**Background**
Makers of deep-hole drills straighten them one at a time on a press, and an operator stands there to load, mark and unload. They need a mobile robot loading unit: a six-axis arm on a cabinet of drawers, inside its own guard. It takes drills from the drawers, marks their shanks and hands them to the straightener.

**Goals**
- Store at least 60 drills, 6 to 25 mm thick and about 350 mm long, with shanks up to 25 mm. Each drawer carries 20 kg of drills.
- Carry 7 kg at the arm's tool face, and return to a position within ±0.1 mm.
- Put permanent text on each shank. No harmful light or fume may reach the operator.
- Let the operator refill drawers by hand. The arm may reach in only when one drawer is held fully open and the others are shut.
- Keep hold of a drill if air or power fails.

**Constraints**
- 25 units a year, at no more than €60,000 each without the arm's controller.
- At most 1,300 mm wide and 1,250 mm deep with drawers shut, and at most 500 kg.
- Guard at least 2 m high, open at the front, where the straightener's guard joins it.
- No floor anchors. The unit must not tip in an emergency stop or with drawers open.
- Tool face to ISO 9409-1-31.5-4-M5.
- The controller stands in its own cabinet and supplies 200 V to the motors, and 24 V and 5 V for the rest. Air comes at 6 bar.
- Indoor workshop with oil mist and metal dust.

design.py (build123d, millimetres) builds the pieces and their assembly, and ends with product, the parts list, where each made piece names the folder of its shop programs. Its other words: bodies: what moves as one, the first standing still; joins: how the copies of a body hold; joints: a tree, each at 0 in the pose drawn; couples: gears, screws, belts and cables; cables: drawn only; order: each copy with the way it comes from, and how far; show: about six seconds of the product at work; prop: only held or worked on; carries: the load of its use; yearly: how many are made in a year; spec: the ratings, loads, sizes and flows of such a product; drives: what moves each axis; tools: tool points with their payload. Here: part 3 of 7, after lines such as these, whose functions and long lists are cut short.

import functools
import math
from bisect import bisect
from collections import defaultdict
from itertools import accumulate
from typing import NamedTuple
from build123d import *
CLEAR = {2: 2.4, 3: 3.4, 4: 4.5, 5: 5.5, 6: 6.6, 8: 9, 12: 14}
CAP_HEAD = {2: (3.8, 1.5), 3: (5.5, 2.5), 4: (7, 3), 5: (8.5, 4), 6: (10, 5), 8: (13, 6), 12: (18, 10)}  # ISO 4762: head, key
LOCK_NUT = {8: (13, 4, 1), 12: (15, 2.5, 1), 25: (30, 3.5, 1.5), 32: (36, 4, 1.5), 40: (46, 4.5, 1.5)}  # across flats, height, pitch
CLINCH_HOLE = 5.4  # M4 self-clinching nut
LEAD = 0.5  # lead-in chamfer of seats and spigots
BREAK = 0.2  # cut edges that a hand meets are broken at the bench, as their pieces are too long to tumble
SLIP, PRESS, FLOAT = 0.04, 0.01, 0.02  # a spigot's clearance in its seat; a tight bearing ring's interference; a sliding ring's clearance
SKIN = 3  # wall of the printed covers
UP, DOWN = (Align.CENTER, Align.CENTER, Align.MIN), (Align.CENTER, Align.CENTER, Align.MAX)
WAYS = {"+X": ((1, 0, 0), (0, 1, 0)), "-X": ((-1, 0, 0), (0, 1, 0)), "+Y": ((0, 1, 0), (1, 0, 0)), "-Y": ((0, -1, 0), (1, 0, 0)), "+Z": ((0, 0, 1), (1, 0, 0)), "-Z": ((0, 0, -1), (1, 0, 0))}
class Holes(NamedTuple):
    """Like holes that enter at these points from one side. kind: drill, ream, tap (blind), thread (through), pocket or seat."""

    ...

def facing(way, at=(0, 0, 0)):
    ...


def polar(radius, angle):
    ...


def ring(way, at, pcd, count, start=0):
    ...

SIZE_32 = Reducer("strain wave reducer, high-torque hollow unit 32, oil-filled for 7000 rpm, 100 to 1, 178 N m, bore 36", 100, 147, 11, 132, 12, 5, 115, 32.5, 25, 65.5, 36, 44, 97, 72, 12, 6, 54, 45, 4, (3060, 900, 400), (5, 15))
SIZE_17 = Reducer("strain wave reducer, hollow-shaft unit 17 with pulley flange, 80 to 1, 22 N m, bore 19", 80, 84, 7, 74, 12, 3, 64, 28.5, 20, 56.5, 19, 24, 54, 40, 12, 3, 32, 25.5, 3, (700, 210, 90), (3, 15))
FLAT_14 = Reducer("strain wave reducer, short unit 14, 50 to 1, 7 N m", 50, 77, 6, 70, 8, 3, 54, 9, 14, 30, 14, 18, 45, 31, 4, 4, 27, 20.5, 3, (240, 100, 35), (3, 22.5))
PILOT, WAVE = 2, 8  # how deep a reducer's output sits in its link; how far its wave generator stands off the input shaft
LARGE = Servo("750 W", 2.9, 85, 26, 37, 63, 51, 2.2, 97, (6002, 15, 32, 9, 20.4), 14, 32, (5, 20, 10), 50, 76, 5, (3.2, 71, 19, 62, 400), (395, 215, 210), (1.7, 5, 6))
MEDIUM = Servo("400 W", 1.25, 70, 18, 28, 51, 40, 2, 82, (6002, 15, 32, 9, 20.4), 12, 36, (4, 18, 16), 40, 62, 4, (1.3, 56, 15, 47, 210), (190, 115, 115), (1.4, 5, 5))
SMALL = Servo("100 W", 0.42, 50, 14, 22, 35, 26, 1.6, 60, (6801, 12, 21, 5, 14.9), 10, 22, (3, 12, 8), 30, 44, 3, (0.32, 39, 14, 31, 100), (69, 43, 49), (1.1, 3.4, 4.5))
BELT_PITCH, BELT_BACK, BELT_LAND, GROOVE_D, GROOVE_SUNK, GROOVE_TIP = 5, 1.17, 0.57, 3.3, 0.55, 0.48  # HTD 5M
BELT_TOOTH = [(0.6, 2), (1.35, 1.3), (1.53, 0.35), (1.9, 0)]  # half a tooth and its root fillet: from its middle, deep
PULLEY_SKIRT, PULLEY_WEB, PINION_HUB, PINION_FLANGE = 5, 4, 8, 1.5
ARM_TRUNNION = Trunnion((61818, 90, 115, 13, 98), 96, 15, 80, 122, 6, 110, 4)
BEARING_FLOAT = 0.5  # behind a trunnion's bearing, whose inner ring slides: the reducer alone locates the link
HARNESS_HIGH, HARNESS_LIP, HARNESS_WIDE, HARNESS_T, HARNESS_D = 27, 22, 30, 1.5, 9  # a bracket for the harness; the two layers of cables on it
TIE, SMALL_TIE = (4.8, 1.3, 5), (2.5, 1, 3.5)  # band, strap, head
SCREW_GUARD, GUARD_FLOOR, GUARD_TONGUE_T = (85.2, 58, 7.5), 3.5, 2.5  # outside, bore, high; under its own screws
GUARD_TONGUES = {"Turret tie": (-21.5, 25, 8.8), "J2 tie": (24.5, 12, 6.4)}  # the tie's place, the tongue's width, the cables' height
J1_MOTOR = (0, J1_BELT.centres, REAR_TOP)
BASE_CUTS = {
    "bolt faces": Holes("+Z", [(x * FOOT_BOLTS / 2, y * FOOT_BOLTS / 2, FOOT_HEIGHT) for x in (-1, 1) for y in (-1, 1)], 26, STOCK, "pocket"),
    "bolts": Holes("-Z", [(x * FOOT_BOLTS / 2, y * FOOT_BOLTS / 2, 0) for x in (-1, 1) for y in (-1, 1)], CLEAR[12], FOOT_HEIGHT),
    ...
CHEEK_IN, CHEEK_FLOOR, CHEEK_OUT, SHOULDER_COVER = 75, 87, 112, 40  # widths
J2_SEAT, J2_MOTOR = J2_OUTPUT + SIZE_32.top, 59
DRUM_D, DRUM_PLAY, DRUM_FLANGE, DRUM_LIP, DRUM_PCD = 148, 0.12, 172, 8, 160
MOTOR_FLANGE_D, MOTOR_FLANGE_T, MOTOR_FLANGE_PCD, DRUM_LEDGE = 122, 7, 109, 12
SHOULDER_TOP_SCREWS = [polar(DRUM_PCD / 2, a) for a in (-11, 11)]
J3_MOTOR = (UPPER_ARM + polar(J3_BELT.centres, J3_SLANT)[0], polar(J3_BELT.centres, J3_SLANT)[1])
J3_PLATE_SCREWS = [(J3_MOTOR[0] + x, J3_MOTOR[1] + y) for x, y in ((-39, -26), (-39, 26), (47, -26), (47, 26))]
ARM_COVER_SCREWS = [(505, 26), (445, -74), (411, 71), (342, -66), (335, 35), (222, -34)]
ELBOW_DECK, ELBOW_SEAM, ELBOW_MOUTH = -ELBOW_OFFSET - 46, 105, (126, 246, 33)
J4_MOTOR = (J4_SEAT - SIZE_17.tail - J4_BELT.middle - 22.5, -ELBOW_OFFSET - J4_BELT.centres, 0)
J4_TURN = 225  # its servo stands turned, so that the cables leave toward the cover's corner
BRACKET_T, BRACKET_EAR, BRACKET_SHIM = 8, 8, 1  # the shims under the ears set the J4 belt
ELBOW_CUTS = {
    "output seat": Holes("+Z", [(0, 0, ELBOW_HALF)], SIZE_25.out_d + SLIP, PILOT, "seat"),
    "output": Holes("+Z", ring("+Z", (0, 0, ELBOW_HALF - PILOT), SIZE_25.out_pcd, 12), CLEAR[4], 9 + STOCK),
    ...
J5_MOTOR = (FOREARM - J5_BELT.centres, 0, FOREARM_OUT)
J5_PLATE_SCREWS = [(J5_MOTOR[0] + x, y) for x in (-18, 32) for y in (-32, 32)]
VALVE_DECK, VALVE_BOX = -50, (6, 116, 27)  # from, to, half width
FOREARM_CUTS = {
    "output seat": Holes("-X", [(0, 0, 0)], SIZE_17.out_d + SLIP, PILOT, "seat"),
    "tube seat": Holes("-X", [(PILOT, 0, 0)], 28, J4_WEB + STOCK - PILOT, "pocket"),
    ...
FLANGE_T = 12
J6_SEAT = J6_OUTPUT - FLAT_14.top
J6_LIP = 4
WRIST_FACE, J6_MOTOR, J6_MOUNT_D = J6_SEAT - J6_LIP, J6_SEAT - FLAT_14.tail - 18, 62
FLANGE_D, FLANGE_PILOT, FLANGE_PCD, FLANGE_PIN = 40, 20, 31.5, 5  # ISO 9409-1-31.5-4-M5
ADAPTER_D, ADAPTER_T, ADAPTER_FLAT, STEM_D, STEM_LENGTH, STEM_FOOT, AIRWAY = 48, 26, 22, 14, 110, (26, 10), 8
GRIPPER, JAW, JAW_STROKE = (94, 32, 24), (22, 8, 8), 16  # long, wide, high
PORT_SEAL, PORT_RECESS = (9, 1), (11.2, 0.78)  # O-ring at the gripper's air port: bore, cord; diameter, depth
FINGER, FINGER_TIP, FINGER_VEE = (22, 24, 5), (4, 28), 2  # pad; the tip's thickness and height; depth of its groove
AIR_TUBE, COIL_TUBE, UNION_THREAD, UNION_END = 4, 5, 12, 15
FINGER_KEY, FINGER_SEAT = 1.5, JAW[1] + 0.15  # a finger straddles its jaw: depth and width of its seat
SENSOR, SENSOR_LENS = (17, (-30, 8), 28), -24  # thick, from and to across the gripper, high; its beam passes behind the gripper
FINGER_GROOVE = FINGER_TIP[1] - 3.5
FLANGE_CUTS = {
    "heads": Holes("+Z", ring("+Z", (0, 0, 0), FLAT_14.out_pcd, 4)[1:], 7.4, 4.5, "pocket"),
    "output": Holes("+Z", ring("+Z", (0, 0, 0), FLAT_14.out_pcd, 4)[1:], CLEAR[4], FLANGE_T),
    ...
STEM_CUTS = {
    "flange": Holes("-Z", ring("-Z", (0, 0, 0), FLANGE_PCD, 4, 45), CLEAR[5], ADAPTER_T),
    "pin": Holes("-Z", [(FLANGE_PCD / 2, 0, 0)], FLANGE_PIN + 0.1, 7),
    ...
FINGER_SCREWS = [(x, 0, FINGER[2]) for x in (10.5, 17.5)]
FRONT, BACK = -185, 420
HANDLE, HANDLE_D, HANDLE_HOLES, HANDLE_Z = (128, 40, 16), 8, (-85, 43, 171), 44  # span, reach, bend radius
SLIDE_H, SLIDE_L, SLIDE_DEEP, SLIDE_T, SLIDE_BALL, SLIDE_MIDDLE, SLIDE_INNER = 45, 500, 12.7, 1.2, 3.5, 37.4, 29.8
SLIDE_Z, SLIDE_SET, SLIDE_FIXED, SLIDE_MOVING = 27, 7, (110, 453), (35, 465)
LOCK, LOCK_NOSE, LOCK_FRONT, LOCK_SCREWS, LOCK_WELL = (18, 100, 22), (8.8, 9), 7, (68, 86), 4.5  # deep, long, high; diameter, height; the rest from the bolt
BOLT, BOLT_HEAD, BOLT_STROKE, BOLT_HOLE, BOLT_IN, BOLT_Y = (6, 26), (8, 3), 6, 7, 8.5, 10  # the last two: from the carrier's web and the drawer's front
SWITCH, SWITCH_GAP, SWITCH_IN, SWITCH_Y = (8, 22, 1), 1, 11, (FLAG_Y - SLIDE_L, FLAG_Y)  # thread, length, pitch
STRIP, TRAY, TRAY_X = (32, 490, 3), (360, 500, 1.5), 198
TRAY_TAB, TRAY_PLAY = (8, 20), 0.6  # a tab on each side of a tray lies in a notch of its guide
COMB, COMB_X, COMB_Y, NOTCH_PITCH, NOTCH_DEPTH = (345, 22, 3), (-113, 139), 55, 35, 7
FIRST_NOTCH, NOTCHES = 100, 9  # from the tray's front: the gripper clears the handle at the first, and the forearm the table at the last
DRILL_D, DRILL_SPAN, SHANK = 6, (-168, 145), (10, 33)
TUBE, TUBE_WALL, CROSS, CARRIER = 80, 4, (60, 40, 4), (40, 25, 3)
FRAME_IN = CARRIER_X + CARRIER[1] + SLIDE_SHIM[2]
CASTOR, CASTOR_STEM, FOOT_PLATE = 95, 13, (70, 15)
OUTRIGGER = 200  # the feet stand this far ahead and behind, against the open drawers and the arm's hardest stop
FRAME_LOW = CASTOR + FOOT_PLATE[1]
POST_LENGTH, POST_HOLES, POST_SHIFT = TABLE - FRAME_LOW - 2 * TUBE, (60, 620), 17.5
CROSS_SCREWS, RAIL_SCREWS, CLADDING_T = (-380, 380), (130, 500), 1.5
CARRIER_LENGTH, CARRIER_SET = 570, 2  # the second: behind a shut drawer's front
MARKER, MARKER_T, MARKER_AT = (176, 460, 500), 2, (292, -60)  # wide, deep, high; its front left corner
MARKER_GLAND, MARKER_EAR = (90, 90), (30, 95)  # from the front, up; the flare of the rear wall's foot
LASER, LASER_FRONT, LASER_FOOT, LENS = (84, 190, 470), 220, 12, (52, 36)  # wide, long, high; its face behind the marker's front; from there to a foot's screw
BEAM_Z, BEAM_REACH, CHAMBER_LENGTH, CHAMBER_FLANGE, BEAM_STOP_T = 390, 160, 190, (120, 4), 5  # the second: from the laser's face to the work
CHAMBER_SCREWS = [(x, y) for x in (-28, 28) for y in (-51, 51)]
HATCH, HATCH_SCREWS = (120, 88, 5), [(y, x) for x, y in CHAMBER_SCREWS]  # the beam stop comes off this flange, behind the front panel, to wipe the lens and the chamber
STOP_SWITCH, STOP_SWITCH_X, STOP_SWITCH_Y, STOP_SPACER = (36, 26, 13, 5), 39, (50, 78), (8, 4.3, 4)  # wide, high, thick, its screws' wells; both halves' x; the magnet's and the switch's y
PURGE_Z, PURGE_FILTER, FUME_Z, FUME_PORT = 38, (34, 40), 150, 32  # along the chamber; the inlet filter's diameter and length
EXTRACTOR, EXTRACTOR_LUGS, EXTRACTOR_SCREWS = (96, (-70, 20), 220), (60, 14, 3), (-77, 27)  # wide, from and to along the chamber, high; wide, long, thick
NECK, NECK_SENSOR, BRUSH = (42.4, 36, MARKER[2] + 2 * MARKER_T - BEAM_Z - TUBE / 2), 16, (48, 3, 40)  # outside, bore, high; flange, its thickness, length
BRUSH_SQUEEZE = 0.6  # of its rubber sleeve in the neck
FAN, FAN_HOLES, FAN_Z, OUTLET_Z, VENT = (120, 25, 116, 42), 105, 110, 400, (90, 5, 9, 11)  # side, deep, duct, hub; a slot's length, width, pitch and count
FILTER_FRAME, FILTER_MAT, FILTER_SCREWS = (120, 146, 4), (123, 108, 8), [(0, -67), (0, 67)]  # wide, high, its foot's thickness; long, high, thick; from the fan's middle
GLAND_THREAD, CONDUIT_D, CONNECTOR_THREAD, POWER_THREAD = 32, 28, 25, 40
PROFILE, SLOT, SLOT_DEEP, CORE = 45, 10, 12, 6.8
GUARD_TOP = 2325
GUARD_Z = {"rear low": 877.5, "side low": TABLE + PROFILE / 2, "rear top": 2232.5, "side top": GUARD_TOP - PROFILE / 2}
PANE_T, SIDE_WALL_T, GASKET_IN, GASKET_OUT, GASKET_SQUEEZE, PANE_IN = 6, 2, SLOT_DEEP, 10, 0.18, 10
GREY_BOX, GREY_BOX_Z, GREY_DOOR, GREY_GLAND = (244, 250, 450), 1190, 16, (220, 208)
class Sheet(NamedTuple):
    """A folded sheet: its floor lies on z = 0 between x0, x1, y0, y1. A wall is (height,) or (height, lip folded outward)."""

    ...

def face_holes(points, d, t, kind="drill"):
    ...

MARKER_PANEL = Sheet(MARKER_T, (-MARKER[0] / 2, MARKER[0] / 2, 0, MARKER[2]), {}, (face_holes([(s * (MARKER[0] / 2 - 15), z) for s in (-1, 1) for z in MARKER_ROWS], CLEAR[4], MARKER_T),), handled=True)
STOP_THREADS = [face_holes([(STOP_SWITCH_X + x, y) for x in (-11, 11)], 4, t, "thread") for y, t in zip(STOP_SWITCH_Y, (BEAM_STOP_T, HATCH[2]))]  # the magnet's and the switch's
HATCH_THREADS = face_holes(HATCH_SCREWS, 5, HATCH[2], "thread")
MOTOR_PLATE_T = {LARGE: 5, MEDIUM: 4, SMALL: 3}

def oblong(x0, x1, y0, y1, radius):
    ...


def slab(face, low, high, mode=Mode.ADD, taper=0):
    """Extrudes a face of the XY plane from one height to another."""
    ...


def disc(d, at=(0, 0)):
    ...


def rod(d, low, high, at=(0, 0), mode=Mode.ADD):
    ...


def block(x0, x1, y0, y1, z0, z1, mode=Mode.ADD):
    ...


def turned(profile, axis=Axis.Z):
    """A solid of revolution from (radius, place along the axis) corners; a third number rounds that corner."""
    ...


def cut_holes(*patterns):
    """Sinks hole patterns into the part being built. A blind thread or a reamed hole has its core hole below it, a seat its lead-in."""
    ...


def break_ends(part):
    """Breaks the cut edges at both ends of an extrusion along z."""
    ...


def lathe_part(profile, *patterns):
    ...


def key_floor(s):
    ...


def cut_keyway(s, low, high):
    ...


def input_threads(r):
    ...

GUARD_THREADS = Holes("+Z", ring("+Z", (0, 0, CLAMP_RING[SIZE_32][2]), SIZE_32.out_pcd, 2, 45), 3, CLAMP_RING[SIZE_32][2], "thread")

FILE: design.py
def make_screw_guard():
    """It stands on the clamp ring, and has a pocket for each screw's head."""
    (od, bore, high), r = SCREW_GUARD, SIZE_32
    wells = face_holes([p[:2] for p in GUARD_THREADS.points], CLEAR[3], high)
    with BuildPart() as guard:
        add(turned([(bore / 2, 0), (od / 2, 0), (od / 2, high, 1), (bore / 2, high)]))
        for y, wide, _ in GUARD_TONGUES.values():
            slab(oblong(-wide / 2, wide / 2, *sorted((y - math.copysign(3.5, y), math.copysign(bore / 2 + 3, y))), 1), high - GUARD_TONGUE_T, high)
        cut_holes(Holes("-Z", ring("+Z", (0, 0, 0), r.out_pcd, r.out_screws), CAP_HEAD[r.out_screw][0] + 0.6, r.out_screw + 0.3), wells, wells._replace(d=6, depth=high - GUARD_FLOOR))
    return guard.part


def make_reducer_input(r):
    outside = [(r.shaft / 2, r.top + 1), (r.shaft / 2, 2.2), (r.shaft / 2 + WAVE, 2.2), (r.shaft / 2 + WAVE, -3.9), (r.shaft / 2, -3.9), (r.shaft / 2, -r.depth - 0.4), (r.in_d / 2, -r.depth - 0.4), (r.in_d / 2, -r.tail)]
    return lathe_part((outside, [(r.bore / 2, r.top + 1), (r.bore / 2, -r.tail)]), input_threads(r))


def pulley_radius(teeth):
    return teeth * BELT_PITCH / (2 * math.pi) - BELT_LAND


def grooves(teeth, top, width):
    return Holes("+Z", ring("+Z", (0, 0, top), 2 * (pulley_radius(teeth) - GROOVE_SUNK), teeth), GROOVE_D, width)


def toothed(teeth):
    """A pulley's outline: round grooves that flare out over rounded tips."""
    rim = pulley_radius(teeth)
    with BuildSketch() as outline:
        Circle(rim)
        with PolarLocations(rim - GROOVE_SUNK, teeth):
            Circle(GROOVE_D / 2, mode=Mode.SUBTRACT)
        fillet([v for v in outline.vertices() if abs(math.hypot(v.X, v.Y) - rim) < 0.01], GROOVE_TIP)
    return outline.face()


def pulley_profile(r, belt):
    """The pulley on a reducer's input end, which lies at z = 0."""
    top, seat, well = belt.width + 2 - PULLEY_SKIRT, r.in_d / 2 + SLIP / 2, r.in_pcd / 2 + CAP_HEAD[r.in_screw][0] / 2 + 0.4
    outside = [(pulley_radius(belt.wheel), top), (pulley_radius(belt.wheel), -PULLEY_SKIRT)]
    return outside, [(well, top), (well, PULLEY_WEB), (r.bore / 2, PULLEY_WEB), (r.bore / 2, 0), (seat, 0), (seat, LEAD - PULLEY_SKIRT), (seat + LEAD, -PULLEY_SKIRT)]


def input_holes(r):
    return Holes("+Z", ring("+Z", (0, 0, PULLEY_WEB), r.in_pcd, 6, 30), CLEAR[r.in_screw], PULLEY_WEB)


def make_pulley(r, belt):
    outside, bore = pulley_profile(r, belt)
    with BuildPart() as pulley:
        slab(toothed(belt.wheel), outside[-1][1], outside[0][1])
        add(turned([(0, bore[0][1]), *bore, (0, bore[-1][1])]), mode=Mode.SUBTRACT)
        cut_holes(input_holes(r))
    return pulley.part


def pinion_set_screw(s):
    return Holes("+X", [(s.shaft / 2 + 8, 0, PINION_HUB / 2)], 4, s.shaft / 2 + 8 - key_floor(s) - s.key[0])


def make_pinion(s, belt):
    face, top = PINION_HUB + PINION_FLANGE, PINION_HUB + PINION_FLANGE + belt.width + 2
    with BuildPart() as pulley:
        slab(toothed(belt.pinion), face, top)
        rod(s.shaft + 16, 0, PINION_HUB)
        for z in (PINION_HUB, top):
            rod(2 * pulley_radius(belt.pinion) + 5, z, z + PINION_FLANGE)
        cut_keyway(s, 0, top + PINION_FLANGE)
        cut_holes(pinion_set_screw(s))
    return pulley.part


def along_belt(belt, s, h):
    """The point s along the belt, clockwise from the top of the reducer's pulley, and h outside the pitch line."""
    (r1, r2), span = belt.radii, belt.centres
    a = math.asin((r1 - r2) / span)
    run, wrap = span * math.cos(a), r2 * (math.pi - 2 * a)
    if s < run:
        return (r1 + h) * math.sin(a) + s * math.cos(a), (r1 + h) * math.cos(a) - s * math.sin(a)
    if s < run + wrap:
        t = math.pi / 2 - a - (s - run) / r2
        return span + (r2 + h) * math.cos(t), (r2 + h) * math.sin(t)
    s -= run + wrap
    if s < run:
        return span + (r2 + h) * math.sin(a) - s * math.cos(a), -(r2 + h) * math.cos(a) - s * math.sin(a)
    t = a - math.pi / 2 - (s - run) / r1
    return (r1 + h) * math.cos(t), (r1 + h) * math.sin(t)


def pulley_turns(belt):
    """How far the two pulleys are turned so that their grooves take the belt's teeth."""
    teeth = [along_belt(belt, (k + 0.5) * BELT_PITCH, 0) for k in range(belt.teeth)]
    (x1, y1), (x2, y2) = min(teeth), max(teeth)
    return math.degrees(math.atan2(y1, x1)) % (360 / belt.wheel), math.degrees(math.atan2(y2, x2 - belt.centres)) % (360 / belt.pinion)


def make_belt(belt):
    tooth = [(-u, h) for u, h in BELT_TOOTH[::-1]] + BELT_TOOTH
    inside = [along_belt(belt, (k + 0.5) * BELT_PITCH + u, -BELT_LAND - deep + 0.03) for k in range(belt.teeth) for u, deep in tooth]
    span, (r1, r2) = belt.centres, [r + BELT_BACK for r in belt.radii]
    a = math.asin((r1 - r2) / span)
    top1, top2 = (r1 * math.sin(a), r1 * math.cos(a)), (span + r2 * math.sin(a), r2 * math.cos(a))
    with BuildPart() as part:
        with BuildLine() as back:
            Line(top1, top2)
            ThreePointArc(top2, (span + r2, 0), (top2[0], -top2[1]))
            Line((top2[0], -top2[1]), (top1[0], -top1[1]))
            ThreePointArc((top1[0], -top1[1]), (-r1, 0), top1)
        slab(Face(back.wire(), [Wire.make_polygon(inside)]), -belt.width / 2, belt.width / 2)
    return part.part


def coupling_profile(r, s):
    """The hub between a servo in line and its reducer's input end, which lies at z = 0."""
    top, seat = s.stub / 2, r.in_d / 2 + SLIP / 2
    return [(seat + 2.5, top), (seat + 3, top - LEAD), (seat + 3, -4)], [(s.shaft / 2 + LEAD, top), (s.shaft / 2, top - LEAD), (s.shaft / 2, 0), (seat, 0), (seat, LEAD - 4), (seat + LEAD, -4)]


def coupling_wells(r, s):
    return Holes("+Z", ring("+Z", (0, 0, s.stub / 2), r.in_pcd, 6, 30), CAP_HEAD[r.in_screw][0] + 0.5, s.stub / 2 - PULLEY_WEB, "pocket")


def make_coupling(r, s):
    with BuildPart() as hub:
        add(lathe_part(coupling_profile(r, s), input_holes(r), coupling_wells(r, s)))
        cut_keyway(s, 0, s.stub / 2)
    return hub.part


def motor_holes(s, way, z, depth, turn=0):
    return Holes(way, ring(way, (0, 0, z), s.pcd, 4, 45 + turn), CLEAR[s.screw], depth)


FLANGE_SEAT = J2_MOTOR - MOTOR_FLANGE_T


def drum_profile():
    r, seat, top, pilot = (DRUM_D - DRUM_PLAY) / 2, SIZE_32.body / 2 + SLIP / 2, CHEEK_FLOOR + DRUM_LIP, MOTOR_FLANGE_D / 2
    ledge, under = MOTOR_FLANGE_PCD / 2 - 6.5, FLANGE_SEAT - DRUM_LEDGE
    outside = [(DRUM_FLANGE / 2 - LEAD, top), (DRUM_FLANGE / 2, top - LEAD), (DRUM_FLANGE / 2, CHEEK_FLOOR), (r, CHEEK_FLOOR), (r, CHEEK_IN), (r - 1, CHEEK_IN - 3), (r - 1, J2_SEAT)]
    bore = [(pilot + 1, top), (pilot + 1, J2_MOTOR), (pilot, J2_MOTOR - 1), (pilot, FLANGE_SEAT), (ledge, FLANGE_SEAT), (ledge, under), (seat, under), (seat, J2_SEAT + LEAD), (seat + LEAD, J2_SEAT)]
    return outside, bore


DRUM_CUTS = {
    "flange": Holes("+Z", ring("+Z", (0, 0, CHEEK_FLOOR + DRUM_LIP), DRUM_PCD, 8, 22.5), CLEAR[5], DRUM_LIP),
    "cover": Holes("+Z", [(*p, CHEEK_FLOOR + DRUM_LIP) for p in SHOULDER_TOP_SCREWS], 4, DRUM_LIP, "thread"),
    "socket": Holes("+Z", [(-68, 0, CHEEK_FLOOR + DRUM_LIP)], 3, 7, "tap"),
    "motor": Holes("+Z", ring("+Z", (0, 0, FLANGE_SEAT), MOTOR_FLANGE_PCD, 4, 45), 5, DRUM_LEDGE, "thread"),
    "reducer": Holes("-Z", ring("-Z", (0, 0, J2_SEAT), SIZE_32.pcd, 12), 5, 11, "tap"),
}


def make_drive_drum():
    return lathe_part(drum_profile(), *DRUM_CUTS.values())


def motor_flange_profile():
    """The J2 servo comes out of the drum on this flange, with the reducer left in place."""
    r, pilot = MOTOR_FLANGE_D / 2 - SLIP, LARGE.pilot / 2 + SLIP / 2
    return [(r, J2_MOTOR), (r, FLANGE_SEAT + LEAD), (r - LEAD, FLANGE_SEAT)], [(pilot + LEAD, J2_MOTOR), (pilot, J2_MOTOR - LEAD), (pilot, FLANGE_SEAT)]


MOTOR_FLANGE_CUTS = {"motor": motor_holes(LARGE, "+Z", J2_MOTOR, MOTOR_FLANGE_T), "drum": Holes("+Z", ring("+Z", (0, 0, J2_MOTOR), MOTOR_FLANGE_PCD, 4, 45), CLEAR[5], MOTOR_FLANGE_T)}


def make_motor_flange():
    return lathe_part(motor_flange_profile(), *MOTOR_FLANGE_CUTS.values())


def wrist_mount_profile():
    r, seat, pilot = J6_MOUNT_D / 2 - SLIP / 2, FLAT_14.body / 2 + SLIP / 2, SMALL.pilot / 2 + SLIP / 2
    outside = [(FLAT_14.od / 2, J6_SEAT), (FLAT_14.od / 2, WRIST_FACE), (r, WRIST_FACE), (r, J6_MOTOR + 1), (r - 1, J6_MOTOR)]
    return outside, [(seat + LEAD, J6_SEAT), (seat, J6_SEAT - LEAD), (seat, J6_MOTOR + 5), (pilot, J6_MOTOR + 5), (pilot, J6_MOTOR + LEAD), (pilot + LEAD, J6_MOTOR)]


WRIST_MOUNT_CUTS = {"flange": Holes("+Z", ring("+Z", (0, 0, J6_SEAT), FLAT_14.pcd, 8), CLEAR[3], J6_LIP), "motor": motor_holes(SMALL, "-Z", J6_MOTOR, 5)}


def make_wrist_mount():
    return lathe_part(wrist_mount_profile(), *WRIST_MOUNT_CUTS.values())


def trunnion_profile(t, to_grind=0):
    top, step, seat, pilot = t.reach + t.bearing[3], t.reach - BEARING_FLOAT, (t.bearing[1] - FLOAT) / 2 + to_grind, t.pilot / 2 - SLIP
    outside = [(seat - LEAD, top), (seat, top - LEAD), (seat, step), (pilot - LEAD, step), (pilot, step - LEAD), (pilot, 0), (t.od / 2, 0), (t.od / 2, -t.flange)]
    return outside, [(t.bore / 2 + 1, top), (t.bore / 2, top - 1), (t.bore / 2, 1 - t.flange), (t.bore / 2 + 1, -t.flange)]


def trunnion_holes(t):
    return Holes("-Z", ring("-Z", (0, 0, -t.flange), t.pcd, 6), CLEAR[t.screw], t.flange)


def make_trunnion(t):
    return lathe_part(trunnion_profile(t), trunnion_holes(t))


HARNESS_WALL = ARM_TRUNNION.od / 2 + 3
HARNESS_BRACKET = Sheet(HARNESS_T, (ARM_TRUNNION.pcd / 2 - 7, HARNESS_WALL, -HARNESS_WIDE / 2, HARNESS_WIDE / 2), {"+X": (HARNESS_HIGH, HARNESS_LIP)}, (face_holes([(ARM_TRUNNION.pcd / 2, 0)], CLEAR[4], HARNESS_T),))


def make_cable_tie(wide, low, high, size=TIE):
    """Drawn shut round a tongue and the cables on it, which run along x."""
    band, strap, head = size
    with BuildPart() as tie:
        extrude(Plane.YZ * oblong(-wide / 2 - strap, wide / 2 + strap, low - strap, high + strap, strap), band / 2, both=True)
        block(-band, band, -wide / 2, wide / 2, low, high, Mode.SUBTRACT)
        block(-band / 2 - 1, band / 2 + 1, -head / 2, head / 2, high + 0.5, high + head)
    return tie.part


def make_guard_tie(name):
    _, wide, high = GUARD_TONGUES[name]
    return make_cable_tie(wide, -GUARD_TONGUE_T, high)

CABLE_TUBES = {SIZE_32: (84, 3, 50, 96, 34, 31), SIZE_17: (47, 2, 28, 75, 18, 16)}  # flange, its thickness, seat, length, outside, bore
COLLAR, COLLAR_CUT, COLLAR_HOLDS = (19, 9), -1, -4.3  # the J4 tube ends in an open collar, into which the harness is tied: outside, long; y of its cut and of the tie's strap


def cable_tube_profile(r):
    flange, thick, seat, long, *tube = CABLE_TUBES[r]
    out, bore = (d / 2 for d in tube)
    outside = [(flange / 2, thick), (flange / 2, 0), (seat / 2 - 0.1, 0), (seat / 2 - 0.1, -3.5), (seat / 2 - 0.6, -4), (out, -4), (out, -long)]
    if r == SIZE_17:
        top = thick + COLLAR[1]
        return [(COLLAR[0] / 2, top), (COLLAR[0] / 2, thick), *outside], [(bore + LEAD, top), (bore, top - LEAD), (bore, -long)]
    return outside, [(bore + 1.5, thick), (bore, thick - 1.5), (bore, -long)]


def make_collar_tie():
    band, strap, head = SMALL_TIE
    with BuildPart() as tie:
        with BuildSketch():
            for grow, mode in ((strap, Mode.ADD), (0, Mode.SUBTRACT)):
                add(disc(COLLAR[0] + 2 * grow) & oblong(-20, 20, COLLAR_HOLDS - grow, 20, 1), mode=mode)
        extrude(amount=band / 2, both=True)
        block(-head / 2, head / 2, COLLAR[0] / 2 + 0.5, COLLAR[0] / 2 + head, -band / 2 - 1, band / 2 + 1)
    return tie.part


def cable_tube_holes(r):
    return Holes("+Z", ring("+Z", (0, 0, CABLE_TUBES[r][1]), r.out_pcd, r.out_screws), CLEAR[r.out_screw], CABLE_TUBES[r][1])


def make_cable_tube(r):
    thick = CABLE_TUBES[r][1]
    with BuildPart() as tube:
        add(lathe_part(cable_tube_profile(r), cable_tube_holes(r)))
        if r == SIZE_17:
            block(-COLLAR[0], COLLAR[0], -COLLAR[0], COLLAR_CUT, thick + LEAD, thick + COLLAR[1], Mode.SUBTRACT)
    return tube.part


# Round the motor's axis: outline, and the slots by which the plate slides to tighten the belt.
MOTOR_PLATES = {
    LARGE: ((-58, 58, -42, 44, 6), [(x, y - J1_MOTOR[1]) for x, y, _ in BASE_CUTS["motor plate"].points], 5, 90),
    MEDIUM: ((-45.5, 55, -32, 32, 6), [(x - J3_MOTOR[0], y - J3_MOTOR[1]) for x, y in J3_PLATE_SCREWS], 4, 0),
    SMALL: ((-25, 39, -37, 37, 5), [(x - J5_MOTOR[0], y) for x, y in J5_PLATE_SCREWS], 3, 0),
}


def make_motor_plate(s):
    outline, slots, screw, slant = MOTOR_PLATES[s]
    with BuildPart() as plate:
        with BuildSketch():
            add(oblong(*outline))
            Circle(s.pilot / 2 + 0.15, mode=Mode.SUBTRACT)
            with Locations(*slots):
                SlotCenterToCenter(2.5, CLEAR[screw], rotation=slant, mode=Mode.SUBTRACT)
            if s == MEDIUM:  # room for the cover's boss
                with Locations((ARM_COVER_SCREWS[-1][0] - J3_MOTOR[0], ARM_COVER_SCREWS[-1][1] - J3_MOTOR[1])):
                    Circle(8.5, mode=Mode.SUBTRACT)
        extrude(amount=MOTOR_PLATE_T[s])
        cut_holes(motor_holes(s, "+Z", MOTOR_PLATE_T[s], MOTOR_PLATE_T[s]))
    return plate.part


BRACKET_FOOT = ELBOW_DECK - BRACKET_SHIM - J4_MOTOR[1]
BRACKET_CUTS = {"motor": motor_holes(SMALL, "+Z", BRACKET_T, BRACKET_T, J4_TURN), "ears": Holes("-X", [(BRACKET_FOOT - BRACKET_EAR, z, BRACKET_T / 2) for _, _, z in ELBOW_CUTS["bracket"].points], CLEAR[4], BRACKET_EAR)}


def bracket_outline():
    with BuildSketch() as sketch:
        Circle(SMALL.case / 2 - 1)
        with Locations((BRACKET_FOOT - BRACKET_EAR / 2, 0)):
            RectangleRounded(BRACKET_EAR, 90, 1)
        fillet([v for v in sketch.vertices() if 20 < abs(v.Y) < 35], 5.5)
        Circle(SMALL.pilot / 2 + 0.15, mode=Mode.SUBTRACT)
    return sketch.face()


def make_motor_bracket():
    with BuildPart() as bracket:
        slab(bracket_outline(), 0, BRACKET_T)
        cut_holes(*BRACKET_CUTS.values())
    return bracket.part


# ================================================================ tool
def tool_flange_profile():
    seat = FLAT_14.out_d / 2 + SLIP / 2
    outside = [(FLANGE_D / 2 - 0.3, 0), (FLANGE_D / 2 - 0.01, -0.3), (FLANGE_D / 2 - 0.01, -6), (seat + 2, -6), (seat + 2, -FLANGE_T)]
    return outside, [(FLANGE_PILOT / 2 + LEAD, 0), (FLANGE_PILOT / 2, -LEAD), (FLANGE_PILOT / 2, -6), (FLANGE_PILOT / 2 - 0.5, -6), (FLANGE_PILOT / 2 - 0.5, 1 - FLANGE_T), (seat, 1 - FLANGE_T), (seat, -FLANGE_T)]


def make_tool_flange():
    return lathe_part(tool_flange_profile(), *FLANGE_CUTS.values())


def tool_stem_profile():
    foot, neck, pilot = STEM_FOOT[0] / 2, STEM_LENGTH - STEM_FOOT[1], FLANGE_PILOT / 2 - SLIP / 2
    outside = [(foot, STEM_LENGTH), (foot, neck), (STEM_D / 2, neck), (STEM_D / 2, ADAPTER_T), (ADAPTER_D / 2, ADAPTER_T), (ADAPTER_D / 2, 0), (pilot, 0), (pilot, LEAD - 4), (pilot - LEAD, -4)]
    return outside, [(AIRWAY / 2, STEM_LENGTH), (AIRWAY / 2, -4)]


def make_tool_stem():
    with BuildPart() as stem:
        add(lathe_part(tool_stem_profile()))
        block(-ADAPTER_FLAT, ADAPTER_FLAT, -30, 30, -5, STEM_LENGTH, Mode.INTERSECT)
        cut_holes(*STEM_CUTS.values())
    return stem.part


def make_gripper_body():
    long, wide, high = GRIPPER
    with BuildPart() as body:
        slab(oblong(-long / 2, long / 2, -wide / 2, wide / 2, 2), 0, high)
        block(4 - long / 2, long / 2 - 4, -4.1, 4.1, high - 6.1, high, Mode.SUBTRACT)  # guide of the jaws
        rod(AIRWAY - 3, 0, 6, mode=Mode.SUBTRACT)
        rod(PORT_RECESS[0], 0, PORT_RECESS[1], mode=Mode.SUBTRACT)
        spots = [(x, y, high) for x, y, _ in STEM_CUTS["gripper"].points]
        cut_holes(Holes("+Z", spots, 7.4, 10), Holes("+Z", spots, CLEAR[4], high), Holes("-Z", [(x, y, 0) for x, y, _ in STEM_CUTS["dowels"].points], 3 + FLOAT, 5))
    return body.part


def make_port_seal():
    bore, cord = PORT_SEAL
    with BuildPart() as seal:
        Torus((bore + cord) / 2, cord / 2)
    return seal.part


def jaw_threads():
    return Holes("+Z", [(x, y, 0) for x, y, _ in FINGER_SCREWS], 3, 6)


def make_gripper_jaw():
    with BuildPart() as jaw:
        block(0, JAW[0], -JAW[1] / 2, JAW[1] / 2, -JAW[2], 0)
        cut_holes(jaw_threads())
    return jaw.part


def make_finger():
    (long, wide, pad), (thick, high) = FINGER, FINGER_TIP
    with BuildPart() as finger:
        with BuildSketch(Plane.XZ):
            vee = FINGER_GROOVE
            Polygon((0, -FINGER_KEY), (long, -FINGER_KEY), (long, pad), (thick, pad), (thick, high), (0, high), (0, vee + FINGER_VEE), (FINGER_VEE, vee), (0, vee - FINGER_VEE), align=None)
        extrude(amount=wide / 2, both=True)
        block(0, long, -FINGER_SEAT / 2, FINGER_SEAT / 2, -FINGER_KEY, 0, Mode.SUBTRACT)
        cut_holes(Holes("+Z", FINGER_SCREWS, CLEAR[3], pad))
    return finger.part


def make_sensor():
    with BuildPart() as sensor:
        slab(oblong(ADAPTER_FLAT, ADAPTER_FLAT + SENSOR[0], *SENSOR[1], 2), 0.5, SENSOR[2])
        spots = [(ADAPTER_FLAT + SENSOR[0], y, z) for _, y, z in STEM_CUTS["sensor"].points]
        cut_holes(Holes("+X", spots, 6, 6), Holes("+X", spots, CLEAR[3], SENSOR[0]))
        rod(7, SENSOR[2] - 1, SENSOR[2], (ADAPTER_FLAT + SENSOR[0] / 2, SENSOR_LENS), Mode.SUBTRACT)  # lens
    return sensor.part


VALVE = (44, 100, 20, 8)  # from, to, high, half width


VALVE_IN, VALVE_OUT, VALVE_PLUG = VALVE[0] + 4, VALVE[0] + 11, (VALVE[0], VALVE_DECK - 14, 3)


def make_valve():
    top = VALVE_DECK - VALVE[2]
    with BuildPart() as valve:
        block(VALVE[0], VALVE[1], top, VALVE_DECK, -VALVE[3], VALVE[3])
        cut_holes(Holes("-Y", [(x, top, z) for x, _, z in FOREARM_CUTS["valve"].points], CLEAR[3], VALVE[2]), Holes("-X", [VALVE_PLUG], 3, 2))
        cut_holes(Holes("-Y", [(VALVE_IN, top, 0)], AIR_TUBE, 6), Holes("-Y", [(VALVE_OUT, top, 0)], COIL_TUBE, 6), Holes("-Y", [(VALVE[1] - 22, top, 0)], 3, 6))  # supply, gripper, exhaust
    return valve.part


TERMINALS = (12, 10, 4)  # wide, high, beyond its screws
HAND_POLE, VALVE_POLE, SENSOR_POLE = [(x, VALVE_DECK - TERMINALS[1] + 2, FOREARM_CUTS["terminals"].points[0][2]) for x in (55, 62, 69)]


def make_terminal_strip():
    (wide, high, end), ((x0, _, z), (x1, _, _)) = TERMINALS, FOREARM_CUTS["terminals"].points
    top = VALVE_DECK - high
    with BuildPart() as strip:
        block(x0 - end, x1 + end, top, VALVE_DECK, z - wide / 2, z + wide / 2)
        cut_holes(Holes("-Y", [(x, top, z) for x in (x0, x1)], CLEAR[3], high), Holes("-Y", [(x, top, z) for x, _, _ in (HAND_POLE, VALVE_POLE, SENSOR_POLE)], 3, 2))
    return strip.part


def make_air_elbow():
    with BuildPart() as fitting:
        rod(5, -4, 0)
        extrude(Face(Wire.make_polygon([polar(4.6, 60 * k) for k in range(6)])), 4, dir=(0, 0, 1))
        rod(9, 4, 15)
        add(facing("-Y", (0, 0, 10.5)) * Solid.make_cylinder(4.4, 13))
        rod(2.5, -4, 10.5, mode=Mode.SUBTRACT)
        cut_holes(Holes("-Y", [(0, -13, 10.5)], COIL_TUBE, 14))
    return fitting.part


def make_air_union():
    """A bulkhead union that takes a tube at each end; its thread points to -z."""
    with BuildPart() as union:
        rod(UNION_THREAD, -11, 0)
        extrude(Face(Wire.make_polygon([polar(8, 60 * k) for k in range(6)])), 5, dir=(0, 0, 1))
        rod(10, -UNION_END, UNION_END)
        cut_holes(Holes("+Z", [(0, 0, UNION_END)], 3, 2 * UNION_END), *(Holes(way, [(0, 0, s * UNION_END)], AIR_TUBE, 12) for way, s in (("+Z", 1), ("-Z", -1))))
    return union.part


# ================================================================ cabinet
def floor_of(sheet):
    """Where the flat of a sheet's floor ends on each side."""
    return {way: edge - sum(WAYS[way][0]) * 2 * sheet.t * (way in sheet.walls) for way, edge in zip(("-X", "+X", "-Y", "+Y"), sheet.outline)}


def make_sheet(sheet):
    t, (x0, x1, y0, y1), flat = sheet.t, sheet.outline, floor_of(sheet)
    with BuildPart() as part:
        if sheet.walls:
            block(*flat.values(), 0, t)
        else:
            slab(oblong(x0, x1, y0, y1, 2), 0, t)
            if sheet.handled:
                break_ends(part)
        for way, (high, *lip) in sheet.walls.items():
            low, far = (flat["-Y"], flat["+Y"]) if "X" in way else (flat["-X"], flat["+X"])
            root, along = (Vector(flat[way], low, 0), Vector(0, 1, 0)) if "X" in way else (Vector(low, flat[way], 0), Vector(1, 0, 0))
            out = Vector(WAYS[way][0])
            with BuildSketch(Plane(root, x_dir=out, z_dir=out.cross(Vector(0, 0, 1)))) as wall:
                top = [(2 * t, high - t), (2 * t + lip[0], high - t), (2 * t + lip[0], high)] if lip else [(2 * t, high)]
                Polygon((-t, 0), (2 * t, 0), *top, (t, high), (t, t), (-t, t), align=None)
                for corner, radius in [((2 * t, 0), 2 * t), ((t, t), t)] + [((t, high), 2 * t), ((2 * t, high - t), t)] * len(lip):
                    fillet(wall.sketch_local.vertices().sort_by_distance(corner)[0], radius)
            flange = extrude(amount=far - low, dir=along, mode=Mode.PRIVATE)
            if sheet.handled:
                cut = flange.faces().filter_by(Axis(root, along)) + flange.faces().sort_by(Axis(root, out) if lip else Axis.Z)[-1:]
                flange = flange.chamfer(BREAK, None, cut.edges())
            add(flange)
        if sheet.holes:
            cut_holes(*sheet.holes)
    return part.part


def make_bow(size, d, tapped):
    """A bow handle that stands on z = 0."""
    span, reach, radius = size
    with BuildPart() as bow:
        with BuildLine(Plane.XZ) as path:
            FilletPolyline((-span / 2, 0), (-span / 2, reach), (span / 2, reach), (span / 2, 0), radius=radius)
        sweep(disc(d, (-span / 2, 0)), path.wire())
        if tapped:
            cut_holes(handle_threads())
    return bow.part


def handle_threads():
    return Holes("-Z", [(s * HANDLE[0] / 2, 0, 0) for s in (-1, 1)], 4, 10, "tap")


def make_tray():
    wide, long, thick = TRAY
    with BuildPart() as tray:
        with BuildSketch():
            with Locations((0, long / 2)):
                RectangleRounded(wide, long, 2)
                RectangleRounded(wide + 2 * TRAY_TAB[0], TRAY_TAB[1], 2)
        extrude(amount=thick)
    return tray.part


def make_tray_guide():
    wide, long, thick = STRIP
    with BuildPart() as guide:
        with BuildSketch():
            with Locations((0, long / 2)):
                RectangleRounded(wide, long, 2)
            with Locations((-TRAY_X, long / 2), (TRAY_X, long / 2)):
                Rectangle(TRAY[0] + 2 * (TRAY_TAB[0] + TRAY_PLAY), TRAY_TAB[1] + 2 * TRAY_PLAY, mode=Mode.SUBTRACT)
        extrude(amount=thick)
    return guide.part


def notch(k):
    return FIRST_NOTCH - COMB_Y + k * NOTCH_PITCH


def make_comb():
    long, high, thick = COMB
    vees = [(notch(k) + u, high - NOTCH_DEPTH + abs(u)) for k in reversed(range(NOTCHES)) for u in (NOTCH_DEPTH, 0, -NOTCH_DEPTH)]
    with BuildPart() as comb:
        with BuildSketch():
            Polygon((0, 0), (long, 0), (long, high), *vees, (0, high), align=None)
        extrude(amount=thick)
    return comb.part


def make_drill():
    tip, root = DRILL_SPAN
    return turned([(0, tip), (DRILL_D / 2, tip + 2), (DRILL_D / 2, root), (SHANK[0] / 2, root + 3), (SHANK[0] / 2, root + SHANK[1]), (0, root + SHANK[1])])


def slide_rail(height, web, lip, turned_in, back, front):
    low = min(web, lip)
    with BuildPart() as rail:
        with BuildSketch(Plane.YZ.offset(back)):
            with Locations((0, low)):
                Rectangle(height, abs(lip - web), align=(Align.CENTER, Align.MIN))
            with Locations((0, low + math.copysign(SLIDE_T, lip - web))):
                Rectangle(height - 2 * SLIDE_T - 2 * turned_in, abs(lip - web), align=(Align.CENTER, Align.MIN), mode=Mode.SUBTRACT)
            with Locations((0, (web + lip) / 2)):
                Rectangle(height - 2 * SLIDE_T, abs(lip - web) - 2 * SLIDE_T, mode=Mode.SUBTRACT)
        extrude(amount=front - back)
    return rail.part


def ball_rows(outer, inner, middle, long, d, mode=Mode.ADD):
    with Locations(*[Location((middle, s * (outer + inner - 2 * SLIDE_T) / 4, 7.6), (0, 90, 0)) for s in (-1, 1)]):
        Cylinder(d / 2, long, mode=mode)


FIXED_THREADS = Holes("-Z", [(-x, 0, 0) for x in SLIDE_FIXED], 4, 3)
MOVING_THREADS = Holes("+Z", [(-x, 0, SLIDE_DEEP) for x in SLIDE_MOVING], 4, 4.5)


def make_fixed_rail():
    with BuildPart() as rail:
        add(slide_rail(SLIDE_H, 0, SLIDE_DEEP - 1.8, 1.5, -SLIDE_L, 0))
        ball_rows(SLIDE_H, SLIDE_MIDDLE, -SLIDE_L / 2, SLIDE_L + 1, SLIDE_BALL + 0.1, Mode.SUBTRACT)
        block(-SLIDE_L, SLIDE_T - SLIDE_L, -SLIDE_H / 6, SLIDE_H / 6, 0, SLIDE_DEEP - 3)  # the stop at the back
        for x in SLIDE_FIXED:
            rod(7, 0, FIXED_THREADS.depth, (-x, 0))
        cut_holes(FIXED_THREADS)
    return rail.part


def make_middle_rail():
    with BuildPart() as rail:
        add(slide_rail(SLIDE_MIDDLE, 3.4, SLIDE_DEEP - 1.4, 1.5, 3 - SLIDE_L, -1))
        ball_rows(SLIDE_H, SLIDE_MIDDLE, -0.74 * SLIDE_L, 0.44 * SLIDE_L, SLIDE_BALL)
        ball_rows(SLIDE_MIDDLE, SLIDE_INNER, -0.26 * SLIDE_L, 0.44 * SLIDE_L, SLIDE_BALL)
    return rail.part


def make_moving_rail():
    with BuildPart() as rail:
        add(slide_rail(SLIDE_INNER, SLIDE_DEEP, 5.2, 0, 3 - SLIDE_L, 0))
        ball_rows(SLIDE_MIDDLE, SLIDE_INNER, -SLIDE_L / 2, SLIDE_L + 1, SLIDE_BALL + 0.1, Mode.SUBTRACT)
        for x in SLIDE_MOVING:
            rod(7, SLIDE_DEEP - MOVING_THREADS.depth, SLIDE_DEEP, (-x, 0))
        cut_holes(MOVING_THREADS)
    return rail.part


class Tube(NamedTuple):
    """A length of steel box section along z, from 0."""

    wide: float
    high: float
    wall: float
    length: float
    holes: tuple
    handled: bool = False  # its ends lie open to the hand


FRAME_POST = Tube(TUBE, TUBE, TUBE_WALL, POST_LENGTH, tuple(Holes(way, [(s * TUBE / 2, -POST_SHIFT, z) for z in POST_HOLES], CLEAR[8], TUBE_WALL) for way, s in (("+X", 1), ("-X", -1))))
SIDE_RAIL, FOOT_RAIL = (Tube(TUBE, TUBE, TUBE_WALL, BACK - FRONT + 2 * ahead, tuple(Holes(way, [(s * TUBE / 2, 0, ahead + z) for z in RAIL_SCREWS], 4, TUBE_WALL, "thread") for way, s in (("+X", 1), ("-X", -1))), handled=True) for ahead in (0, OUTRIGGER))
CROSS_RAIL = Tube(*CROSS, 2 * FRAME_IN, (Holes("+X", [(CROSS[0] / 2, 0, FRAME_IN + x) for x in CROSS_SCREWS], 4, CROSS[2], "thread"),))
CHAMBER_CUTS = {"neck": Holes("+Y", [(0, TUBE / 2, BEAM_REACH - CHAMBER_FLANGE[1])], NECK[1], TUBE_WALL, "pocket"),
                "inlet": Holes("-Y", [(0, -TUBE / 2, PURGE_Z)], CONNECTOR_THREAD + 0.4, TUBE_WALL, "pocket"),
                "outlet": Holes("-Y", [(0, -TUBE / 2, FUME_Z)], FUME_PORT, TUBE_WALL, "pocket"),
                "extractor": Holes("-Y", [(0, -TUBE / 2, FUME_Z + z) for z in EXTRACTOR_SCREWS], 5, TUBE_WALL, "thread")}
CHAMBER = Tube(TUBE, TUBE, TUBE_WALL, CHAMBER_LENGTH, tuple(CHAMBER_CUTS.values()))
# A carrier lies with its lock's flange up on the right, and with its switches' flange up on the left.
CARRIER_CUTS = {"slide": Holes("-Y", [(0, 0, SLIDE_SET - CARRIER_SET + x) for x in SLIDE_FIXED], CLEAR[4], CARRIER[2]),
                "nose": Holes("+X", [(CARRIER[0] / 2, BOLT_IN, BOLT_Y - CARRIER_SET)], CLEAR[8], CARRIER[2]),
                "lock": Holes("-Y", [(CARRIER[0] / 2 - CARRIER[2] - LOCK[2] / 2, 0, BOLT_Y - CARRIER_SET + y) for y in LOCK_SCREWS], 3, CARRIER[2], "thread"),
                "switches": Holes("-X", [(-CARRIER[0] / 2, SWITCH_IN, y - CARRIER_SET) for y in SWITCH_Y], SWITCH[0], CARRIER[2], "thread", SWITCH[2])}
LOCK_BACK = CARRIER[2] - BOLT_IN
LOCK_WELLS = Holes("+X", [(LOCK_BACK + LOCK[0], y, -LOCK[2] / 2) for y in LOCK_SCREWS], 6, LOCK_WELL)
NECK_HOLE = Holes("-Y", [(0, -NECK[0] / 2, NECK_SENSOR)], SWITCH[0], 4, "thread", SWITCH[2])


def make_tube(tube):
    with BuildPart() as part:
        with BuildSketch():
            RectangleRounded(tube.wide, tube.high, 2 * tube.wall)
            RectangleRounded(tube.wide - 2 * tube.wall, tube.high - 2 * tube.wall, tube.wall, mode=Mode.SUBTRACT)
        extrude(amount=tube.length)
        if tube.handled:
            break_ends(part)
        cut_holes(*tube.holes)
    return part.part


def make_slide_carrier():
    wide, high, wall = CARRIER
    with BuildPart() as carrier:
        block(-wide / 2, wide / 2, 0, high, 0, CARRIER_LENGTH)
        block(wall - wide / 2, wide / 2 - wall, wall, high, 0, CARRIER_LENGTH, Mode.SUBTRACT)
        cut_holes(*CARRIER_CUTS.values())
    return carrier.part


def make_drawer_lock():
    """It lies in its carrier. Its nose stands in the flange, which takes the pull on the bolt."""
    (deep, long, high), (nose, reach), low = LOCK, LOCK_NOSE, LOCK_NOSE[1] - BOLT[1]
    with BuildPart() as body:
        block(LOCK_BACK, LOCK_BACK + deep, -LOCK_FRONT, long - LOCK_FRONT, -high, 0)
        add(turned([(0, 0), (nose / 2, 0), (nose / 2, reach - LEAD), (nose / 2 - LEAD, reach), (0, reach)]))
        rod(BOLT[0] + 0.1, low, reach, mode=Mode.SUBTRACT)
        rod(BOLT_HEAD[0] + 0.2, low, low + BOLT_HEAD[1] + BOLT_STROKE, mode=Mode.SUBTRACT)
        cut_holes(LOCK_WELLS, LOCK_WELLS._replace(d=CLEAR[3], depth=deep))
    return body.part


def make_lock_bolt():
    """Drawn back by its coil."""
    (d, long), (head, thick), top = BOLT, BOLT_HEAD, LOCK_NOSE[1]
    return turned([(0, top - long), (head / 2, top - long), (head / 2, top - long + thick), (d / 2, top - long + thick), (d / 2, top - 1.5), (d / 2 - 1, top), (0, top)])


def make_switch():
    """A proximity switch, threaded all along; it looks toward +z."""
    return make_ring(SWITCH[0], 0, SWITCH[1])


def make_tube_plug():
    inner = TUBE / 2 - TUBE_WALL
    with BuildPart() as plug:
        slab(oblong(-inner - 1, inner + 1, -inner - 1, inner + 1, TUBE_WALL + 1), 0, 3)
        slab(oblong(-inner, inner, -inner, inner, TUBE_WALL), -18, 0)
        slab(oblong(2 - inner, inner - 2, 2 - inner, inner - 2, 2), -18, 0, Mode.SUBTRACT)
    return plug.part


def make_castor():
    """A levelling castor that stands on its foot, with the wheel clear of the floor."""
    with BuildPart() as castor:
        rod(12, CASTOR, CASTOR + CASTOR_STEM)
        rod(70, CASTOR - 14, CASTOR)
        slab(oblong(-24, 24, -34, 58, 16), 30, CASTOR - 14)
        add(Pos(0, -6) * turned([(0, 0), (27, 0), (27, 9, 3), (9, 14), (9, 31), (0, 31)]))
        add(facing("+X", (-14, 46, 31)) * Solid.make_cylinder(25, 28))
    return castor.part


def chamber_threads():
    return Holes("-Y", [(x, 0, BEAM_Z + z) for x, z in CHAMBER_SCREWS], 5, 12)


LASER_SOCKETS = {"supply": Holes("-Y", [(0, 0, MARKER_GLAND[1])], 12, 8), "control": Holes("-Y", [(0, 0, MARKER_GLAND[1] + 22)], 8, 6), "data": Holes("-Y", [(0, 0, MARKER_GLAND[1] - 22)], 8, 6),
                 "extractor": Holes("-Y", [(0, 0, BEAM_Z - TUBE / 2 - EXTRACTOR[2] / 2)], 6, 4), "sensor": Holes("-Y", [(0, 0, LASER[2] - 10)], 4, 4), "stop": Holes("-Y", [(30, 0, LASER[2] - 10)], 5, 4), "fan": Holes("+Y", [(0, LASER[1], FAN_Z + 110)], 4, 4)}


def make_laser():
    wide, long, high = LASER
    with BuildPart() as laser:
        slab(oblong(-wide / 2, wide / 2, 0, long, 4), 6, high)
        slab(oblong(-wide / 2, wide / 2, -LASER_FOOT - 10, long + LASER_FOOT + 10, 6), 0, 6)
        add(facing("-Y", (0, 0, BEAM_Z)) * Solid.make_cylinder(LENS[0] / 2, LENS[1]))
        with Locations(*[(s * wide / 2, long / 2, z) for s in (-1, 1) for z in range(40, 300, 16)]):  # cooling fins
            Box(16, long - 20, 10, mode=Mode.SUBTRACT)
        cut_holes(face_holes([(0, -LASER_FOOT), (0, long + LASER_FOOT)], CLEAR[6], 6), chamber_threads(), *LASER_SOCKETS.values())
    return laser.part


def make_neck():
    with BuildPart() as neck:
        add(make_ring(*NECK))
        cut_holes(NECK_HOLE)
    return neck.part


def hatch_outline():
    inner = TUBE / 2 - TUBE_WALL
    with BuildSketch() as outline:
        add(oblong(-HATCH[0] / 2, HATCH[0] / 2, -HATCH[1] / 2, HATCH[1] / 2, 2))
        (x, y), half = CHAMBER_SCREWS[-1], STOP_SWITCH[0] / 2  # the switch's ear is cut back where this screw and its key go in
        add(oblong(STOP_SWITCH_X - half, STOP_SWITCH_X + half, HATCH[1] / 2 - 6, STOP_SWITCH_Y[1] + STOP_SWITCH[1] / 2, 2) - oblong(x - 20, x + 7, y - 20, y + 9, 3))
        add(oblong(-inner, inner, -inner, inner, TUBE_WALL), mode=Mode.SUBTRACT)
    return outline.face()


def make_hatch_flange():
    with BuildPart() as flange:
        slab(hatch_outline(), 0, HATCH[2])
        cut_holes(HATCH_THREADS, STOP_THREADS[1])
    return flange.part


def make_stop_switch():
    """The beam stop's safety switch; its magnet has the same case."""
    wide, high, thick, well = STOP_SWITCH
    spots = [(-11, 0), (11, 0)]
    with BuildPart() as case:
        slab(oblong(-wide / 2, wide / 2, -high / 2, high / 2, 2), 0, thick)
        cut_holes(face_holes(spots, CLEAR[4], thick), face_holes(spots, 7.4, thick)._replace(depth=well))
    return case.part


def make_purge_filter():
    """Its thread points to -z; the air comes in through the grooves of its cap, round a light trap."""
    (d, long), r = PURGE_FILTER, CONNECTOR_THREAD / 2
    with BuildPart() as breather:
        add(turned([(r - 3, -11), (r, -11), (r, 0), (d / 2, 0), (d / 2, long, 3), (0, long), (0, long / 2), (r - 3, long / 2)]))
        for z in range(12, long - 6, 6):
            add(Pos(0, 0, z) * make_ring(d, d - 4, 3), mode=Mode.SUBTRACT)
    return breather.part


def extractor_holes():
    return face_holes([(0, y) for y in EXTRACTOR_SCREWS], CLEAR[5], EXTRACTOR_LUGS[2])


def make_extractor():
    """It hangs by its plate on z = 0, with its spigot in the chamber's floor. Its cartridge comes out at the front, and the clean air leaves below."""
    (wide, (back, front), high), (plate, lug, thick), (long, slot, pitch, _) = EXTRACTOR, EXTRACTOR_LUGS, VENT
    with BuildPart() as unit:
        slab(oblong(-plate / 2, plate / 2, back - lug, front + lug, 6), 0, thick)
        slab(oblong(-wide / 2, wide / 2, back, front, 6), thick, thick + high)
        rod(FUME_PORT - 0.4, -TUBE_WALL, 0)
        rod(FUME_PORT - 4, -TUBE_WALL, 30, mode=Mode.SUBTRACT)
        block(10 - wide / 2, wide / 2 - 10, front, front + 2, 40, high - 70)  # the cartridge's door
        with Locations((0, (back + front) / 2, thick + high)), GridLocations(0, pitch, 1, 7):
            Box(long - 20, slot, 3, align=DOWN, mode=Mode.SUBTRACT)
        cut_holes(extractor_holes())
    return unit.part


def make_brush():
    (flange, thick, long), bore = BRUSH, NECK[1] - 3
    with BuildPart() as brush:
        rod(flange, 0, thick)
        rod(NECK[1] + 2 * BRUSH_SQUEEZE, -long, 0)
        rod(bore, -long, thick, mode=Mode.SUBTRACT)
        for z in (-6, 2 - long):
            rod(bore, z, z + 4)
    return brush.part


def fan_holes(d, top):
    return face_holes([(x * FAN_HOLES / 2, y * FAN_HOLES / 2) for x in (-1, 1) for y in (-1, 1)], d, top)


def make_fan():
    side, deep, duct, hub = FAN
    with BuildPart() as fan:
        slab(oblong(-side / 2, side / 2, -side / 2, side / 2, 6), 0, deep)
        rod(duct, 0, deep, mode=Mode.SUBTRACT)
        rod(hub, 1, deep)
        with Locations((0, 0, deep)), PolarLocations(0, 2, 45, 180):  # struts
            Box(duct + 2, 4, 3, align=DOWN)
        with Locations((0, 0, deep / 2 - 1)), PolarLocations((duct + hub) / 4 - 3, 7):  # blades
            Box((duct - hub) / 2, 20, 1.5, rotation=(50, 0, 0))
        cut_holes(fan_holes(CLEAR[4], deep))
    return fan.part


def make_marker_back():
    """The fan blows in low down, and the air leaves at the top. Seen from behind."""
    (long, wide, pitch, count), half = VENT, MARKER[0] / 2
    with BuildPart() as back:
        with BuildSketch():
            Polygon((-half, 0), (half + MARKER_EAR[0], 0), (half, MARKER_EAR[1]), (half, MARKER[2]), (-half, MARKER[2]), align=None)
            with Locations((0, FAN_Z), (0, OUTLET_Z)), GridLocations(0, pitch, 1, count):
                SlotOverall(long, wide, mode=Mode.SUBTRACT)
            with Locations((0, FAN_Z)), GridLocations(FAN_HOLES, FAN_HOLES, 2, 2):
                Circle(CLINCH_HOLE / 2, mode=Mode.SUBTRACT)
        extrude(amount=MARKER_T)
        cut_holes(*MARKER_PANEL.holes, face_holes([(x, FAN_Z + y) for x, y in FILTER_SCREWS], CLINCH_HOLE, MARKER_T))
    return back.part


def make_filter_frame():
    """It stands on z = 0, over the fan's slots and the nuts of its screws, and is open to the side for the mat."""
    (wide, high, foot), (_, tall, thick), (long, slot, pitch, count) = FILTER_FRAME, FILTER_MAT, VENT
    front = foot + thick
    with BuildPart() as holder:
        slab(oblong(-wide / 2, wide / 2, -high / 2, high / 2, 2), 0, foot)
        slab(oblong(-wide / 2, wide / 2, -tall / 2 - SKIN, tall / 2 + SKIN, 2), foot, front + SKIN)
        block(-wide / 2, wide / 2 - SKIN, -tall / 2, tall / 2, foot, front, Mode.SUBTRACT)
        block(-46, 46, -48, 48, 0, foot, Mode.SUBTRACT)
        with Locations((0, 0, front + SKIN)), GridLocations(0, pitch, 1, count):
            Box(long, slot, SKIN, align=DOWN, mode=Mode.SUBTRACT)
        cut_holes(fan_holes(9.5, foot), face_holes(FILTER_SCREWS, CLEAR[4], foot))
    return holder.part


def make_filter_mat():
    """It lies in its frame, and stands out at the side by a finger's grip."""
    (wide, _, foot), (long, tall, thick) = FILTER_FRAME, FILTER_MAT
    with BuildPart() as mat:
        block(wide / 2 - SKIN - long, wide / 2 - SKIN, -tall / 2, tall / 2, foot, foot + thick)
    return mat.part


def make_gland(thread, long, connector=False):
    """A conduit gland or round connector: its thread points to -z."""
    r, bore = thread / 2, thread / 2 - 3
    mouth = CONDUIT_D / 2 + 0.2
    waist = max(mouth + 4, r + 2)
    with BuildPart() as gland:
        add(turned([(bore, -11), (r, -11), (r, 0), (waist, 0), (waist, long * 0.4), (r + 7, long * 0.4), (r + 7, long, 2), (mouth, long), (mouth, long * 0.3), (bore, long * 0.3)]))
        extrude(Face(Wire.make_polygon([polar(r + 9, 30 + 60 * k) for k in range(6)])) - disc(2 * bore), 6, dir=(0, 0, 1))
        if connector:  # insert with its key
            rod(2 * bore, -8, 0)
            block(-1.5, 1.5, bore - 2, bore + 1, 0, 6)
    return gland.part


def make_lock_nut(thread):
    with BuildPart() as nut:
        with BuildSketch():
            RegularPolygon(LOCK_NUT[thread][0] / 2, 6, major_radius=False)
            Circle(thread / 2, mode=Mode.SUBTRACT)
        extrude(amount=LOCK_NUT[thread][1])
    return nut.part


# ================================================================ guard
def profile_section(cells):
    """Slotted aluminium profile, 45 x 45 or 45 x 90."""
    half, centres = PROFILE / 2, [((k - (cells - 1) / 2) * PROFILE, 0) for k in range(cells)]
    side = [(half + 1, SLOT / 2), (half - 4, SLOT / 2), (half - 4, SLOT), (half - 7, SLOT), (half - SLOT_DEEP, SLOT / 2)]
    with BuildSketch() as sketch:
        RectangleRounded(cells * PROFILE, PROFILE, 3)
        for k, at in enumerate(centres):
            for turn in [90, 270] + [180] * (k == 0) + [0] * (k == cells - 1):
                with Locations(Location((*at, 0), (0, 0, turn))):
                    Polygon(*side, *[(u, -v) for u, v in side[::-1]], align=None, mode=Mode.SUBTRACT)
        with Locations(*centres):
            Circle(CORE / 2, mode=Mode.SUBTRACT)
        if cells > 1:
            RectangleRounded(17, PROFILE - 8, 2, mode=Mode.SUBTRACT)
    return sketch.face()


def guard_post_holes(rear):
    """Cross holes for the screws into the frame and the rails; heights from the floor."""
    frame = [FRAME_LOW + TUBE + z for z in POST_HOLES]
    sides = [GUARD_Z["side low"], GUARD_Z["side top"]]
    across = [(-1, z) for z in frame] + ([(1, z) for z in sides] if rear else [(-1, GUARD_Z["rear top"])])
    along = [GUARD_Z["rear low"], GUARD_Z["rear top"]] if rear else sides
    return Holes("+Y", [(s * PROFILE / 2, PROFILE / 2, z) for s, z in across], CLEAR[8], PROFILE), *(Holes(way, [(s * PROFILE, 0, z) for z in along], CLEAR[8], PROFILE) for way, s in (("+X", 1), ("-X", -1)))


def guard_post_foot(rear):
    return FRAME_LOW + TUBE * rear  # a rear post stands on its foot rail


def make_guard_post(rear):
    with BuildPart() as post:
        slab(profile_section(2), guard_post_foot(rear), GUARD_TOP)
        break_ends(post)
        cut_holes(*guard_post_holes(rear))
    return post.part


def guard_rail_holes(length):
    return Holes("-Z", [(0, 0, 0)], 8, 24, "thread"), Holes("+Z", [(0, 0, length)], 8, 24, "thread")


def make_guard_rail(length):
    with BuildPart() as rail:
        slab(profile_section(1), 0, length)
        cut_holes(*guard_rail_holes(length))
    return rail.part


def make_pane(bay):
    with BuildPart() as pane:
        Box(bay[0] + 2 * PANE_IN, bay[1] + 2 * PANE_IN, PANE_T)
    return pane.part


def make_gasket(bay, pane):
    with BuildPart() as gasket:
        Box(bay[0] + 2 * GASKET_IN, bay[1] + 2 * GASKET_IN, SLOT)
        Box(bay[0] - 2 * GASKET_OUT, bay[1] - 2 * GASKET_OUT, SLOT, mode=Mode.SUBTRACT)
        Box(bay[0] + 2 * PANE_IN, bay[1] + 2 * PANE_IN, SLOT - (SLOT - pane) / (1 - GASKET_SQUEEZE), mode=Mode.SUBTRACT)
    return gasket.part


def grey_gland_thread():
    return Holes("+Z", [(*GREY_GLAND, GREY_BOX[2])], GLAND_THREAD, 3, "thread", LOCK_NUT[GLAND_THREAD][2])


def make_grey_box():
    """It turns its back to the cell. Origin: the lower corner of that face at the post."""
    # Its terminals and cables belong to the straightener and are left out
    wide, deep, high = GREY_BOX
    with BuildPart() as box:
        block(0, wide, 0, deep - GREY_DOOR, 0, high)
        fillet(box.edges().filter_by(Axis.Y), 5)
        block(1.5, wide - 1.5, 1.5, deep, 3, high - 3, Mode.SUBTRACT)
        block(PROFILE / 2 - 15, PROFILE / 2 + 15, 0, 3, -30, high + 30)  # lugs
        for z in (high * 0.21, high * 0.81):  # caps over the studs of its mounting plate
            add(facing("-Y", (wide - 26, 0, z)) * turned([(0, 0), (12, 0), (11, 8), (6, 8), (6, 3), (0, 3)]))
        cut_holes(Holes("-Y", [(PROFILE / 2, 0, z) for z in (-16, high + 16)], CLEAR[8], 3), grey_gland_thread())
    return box.part
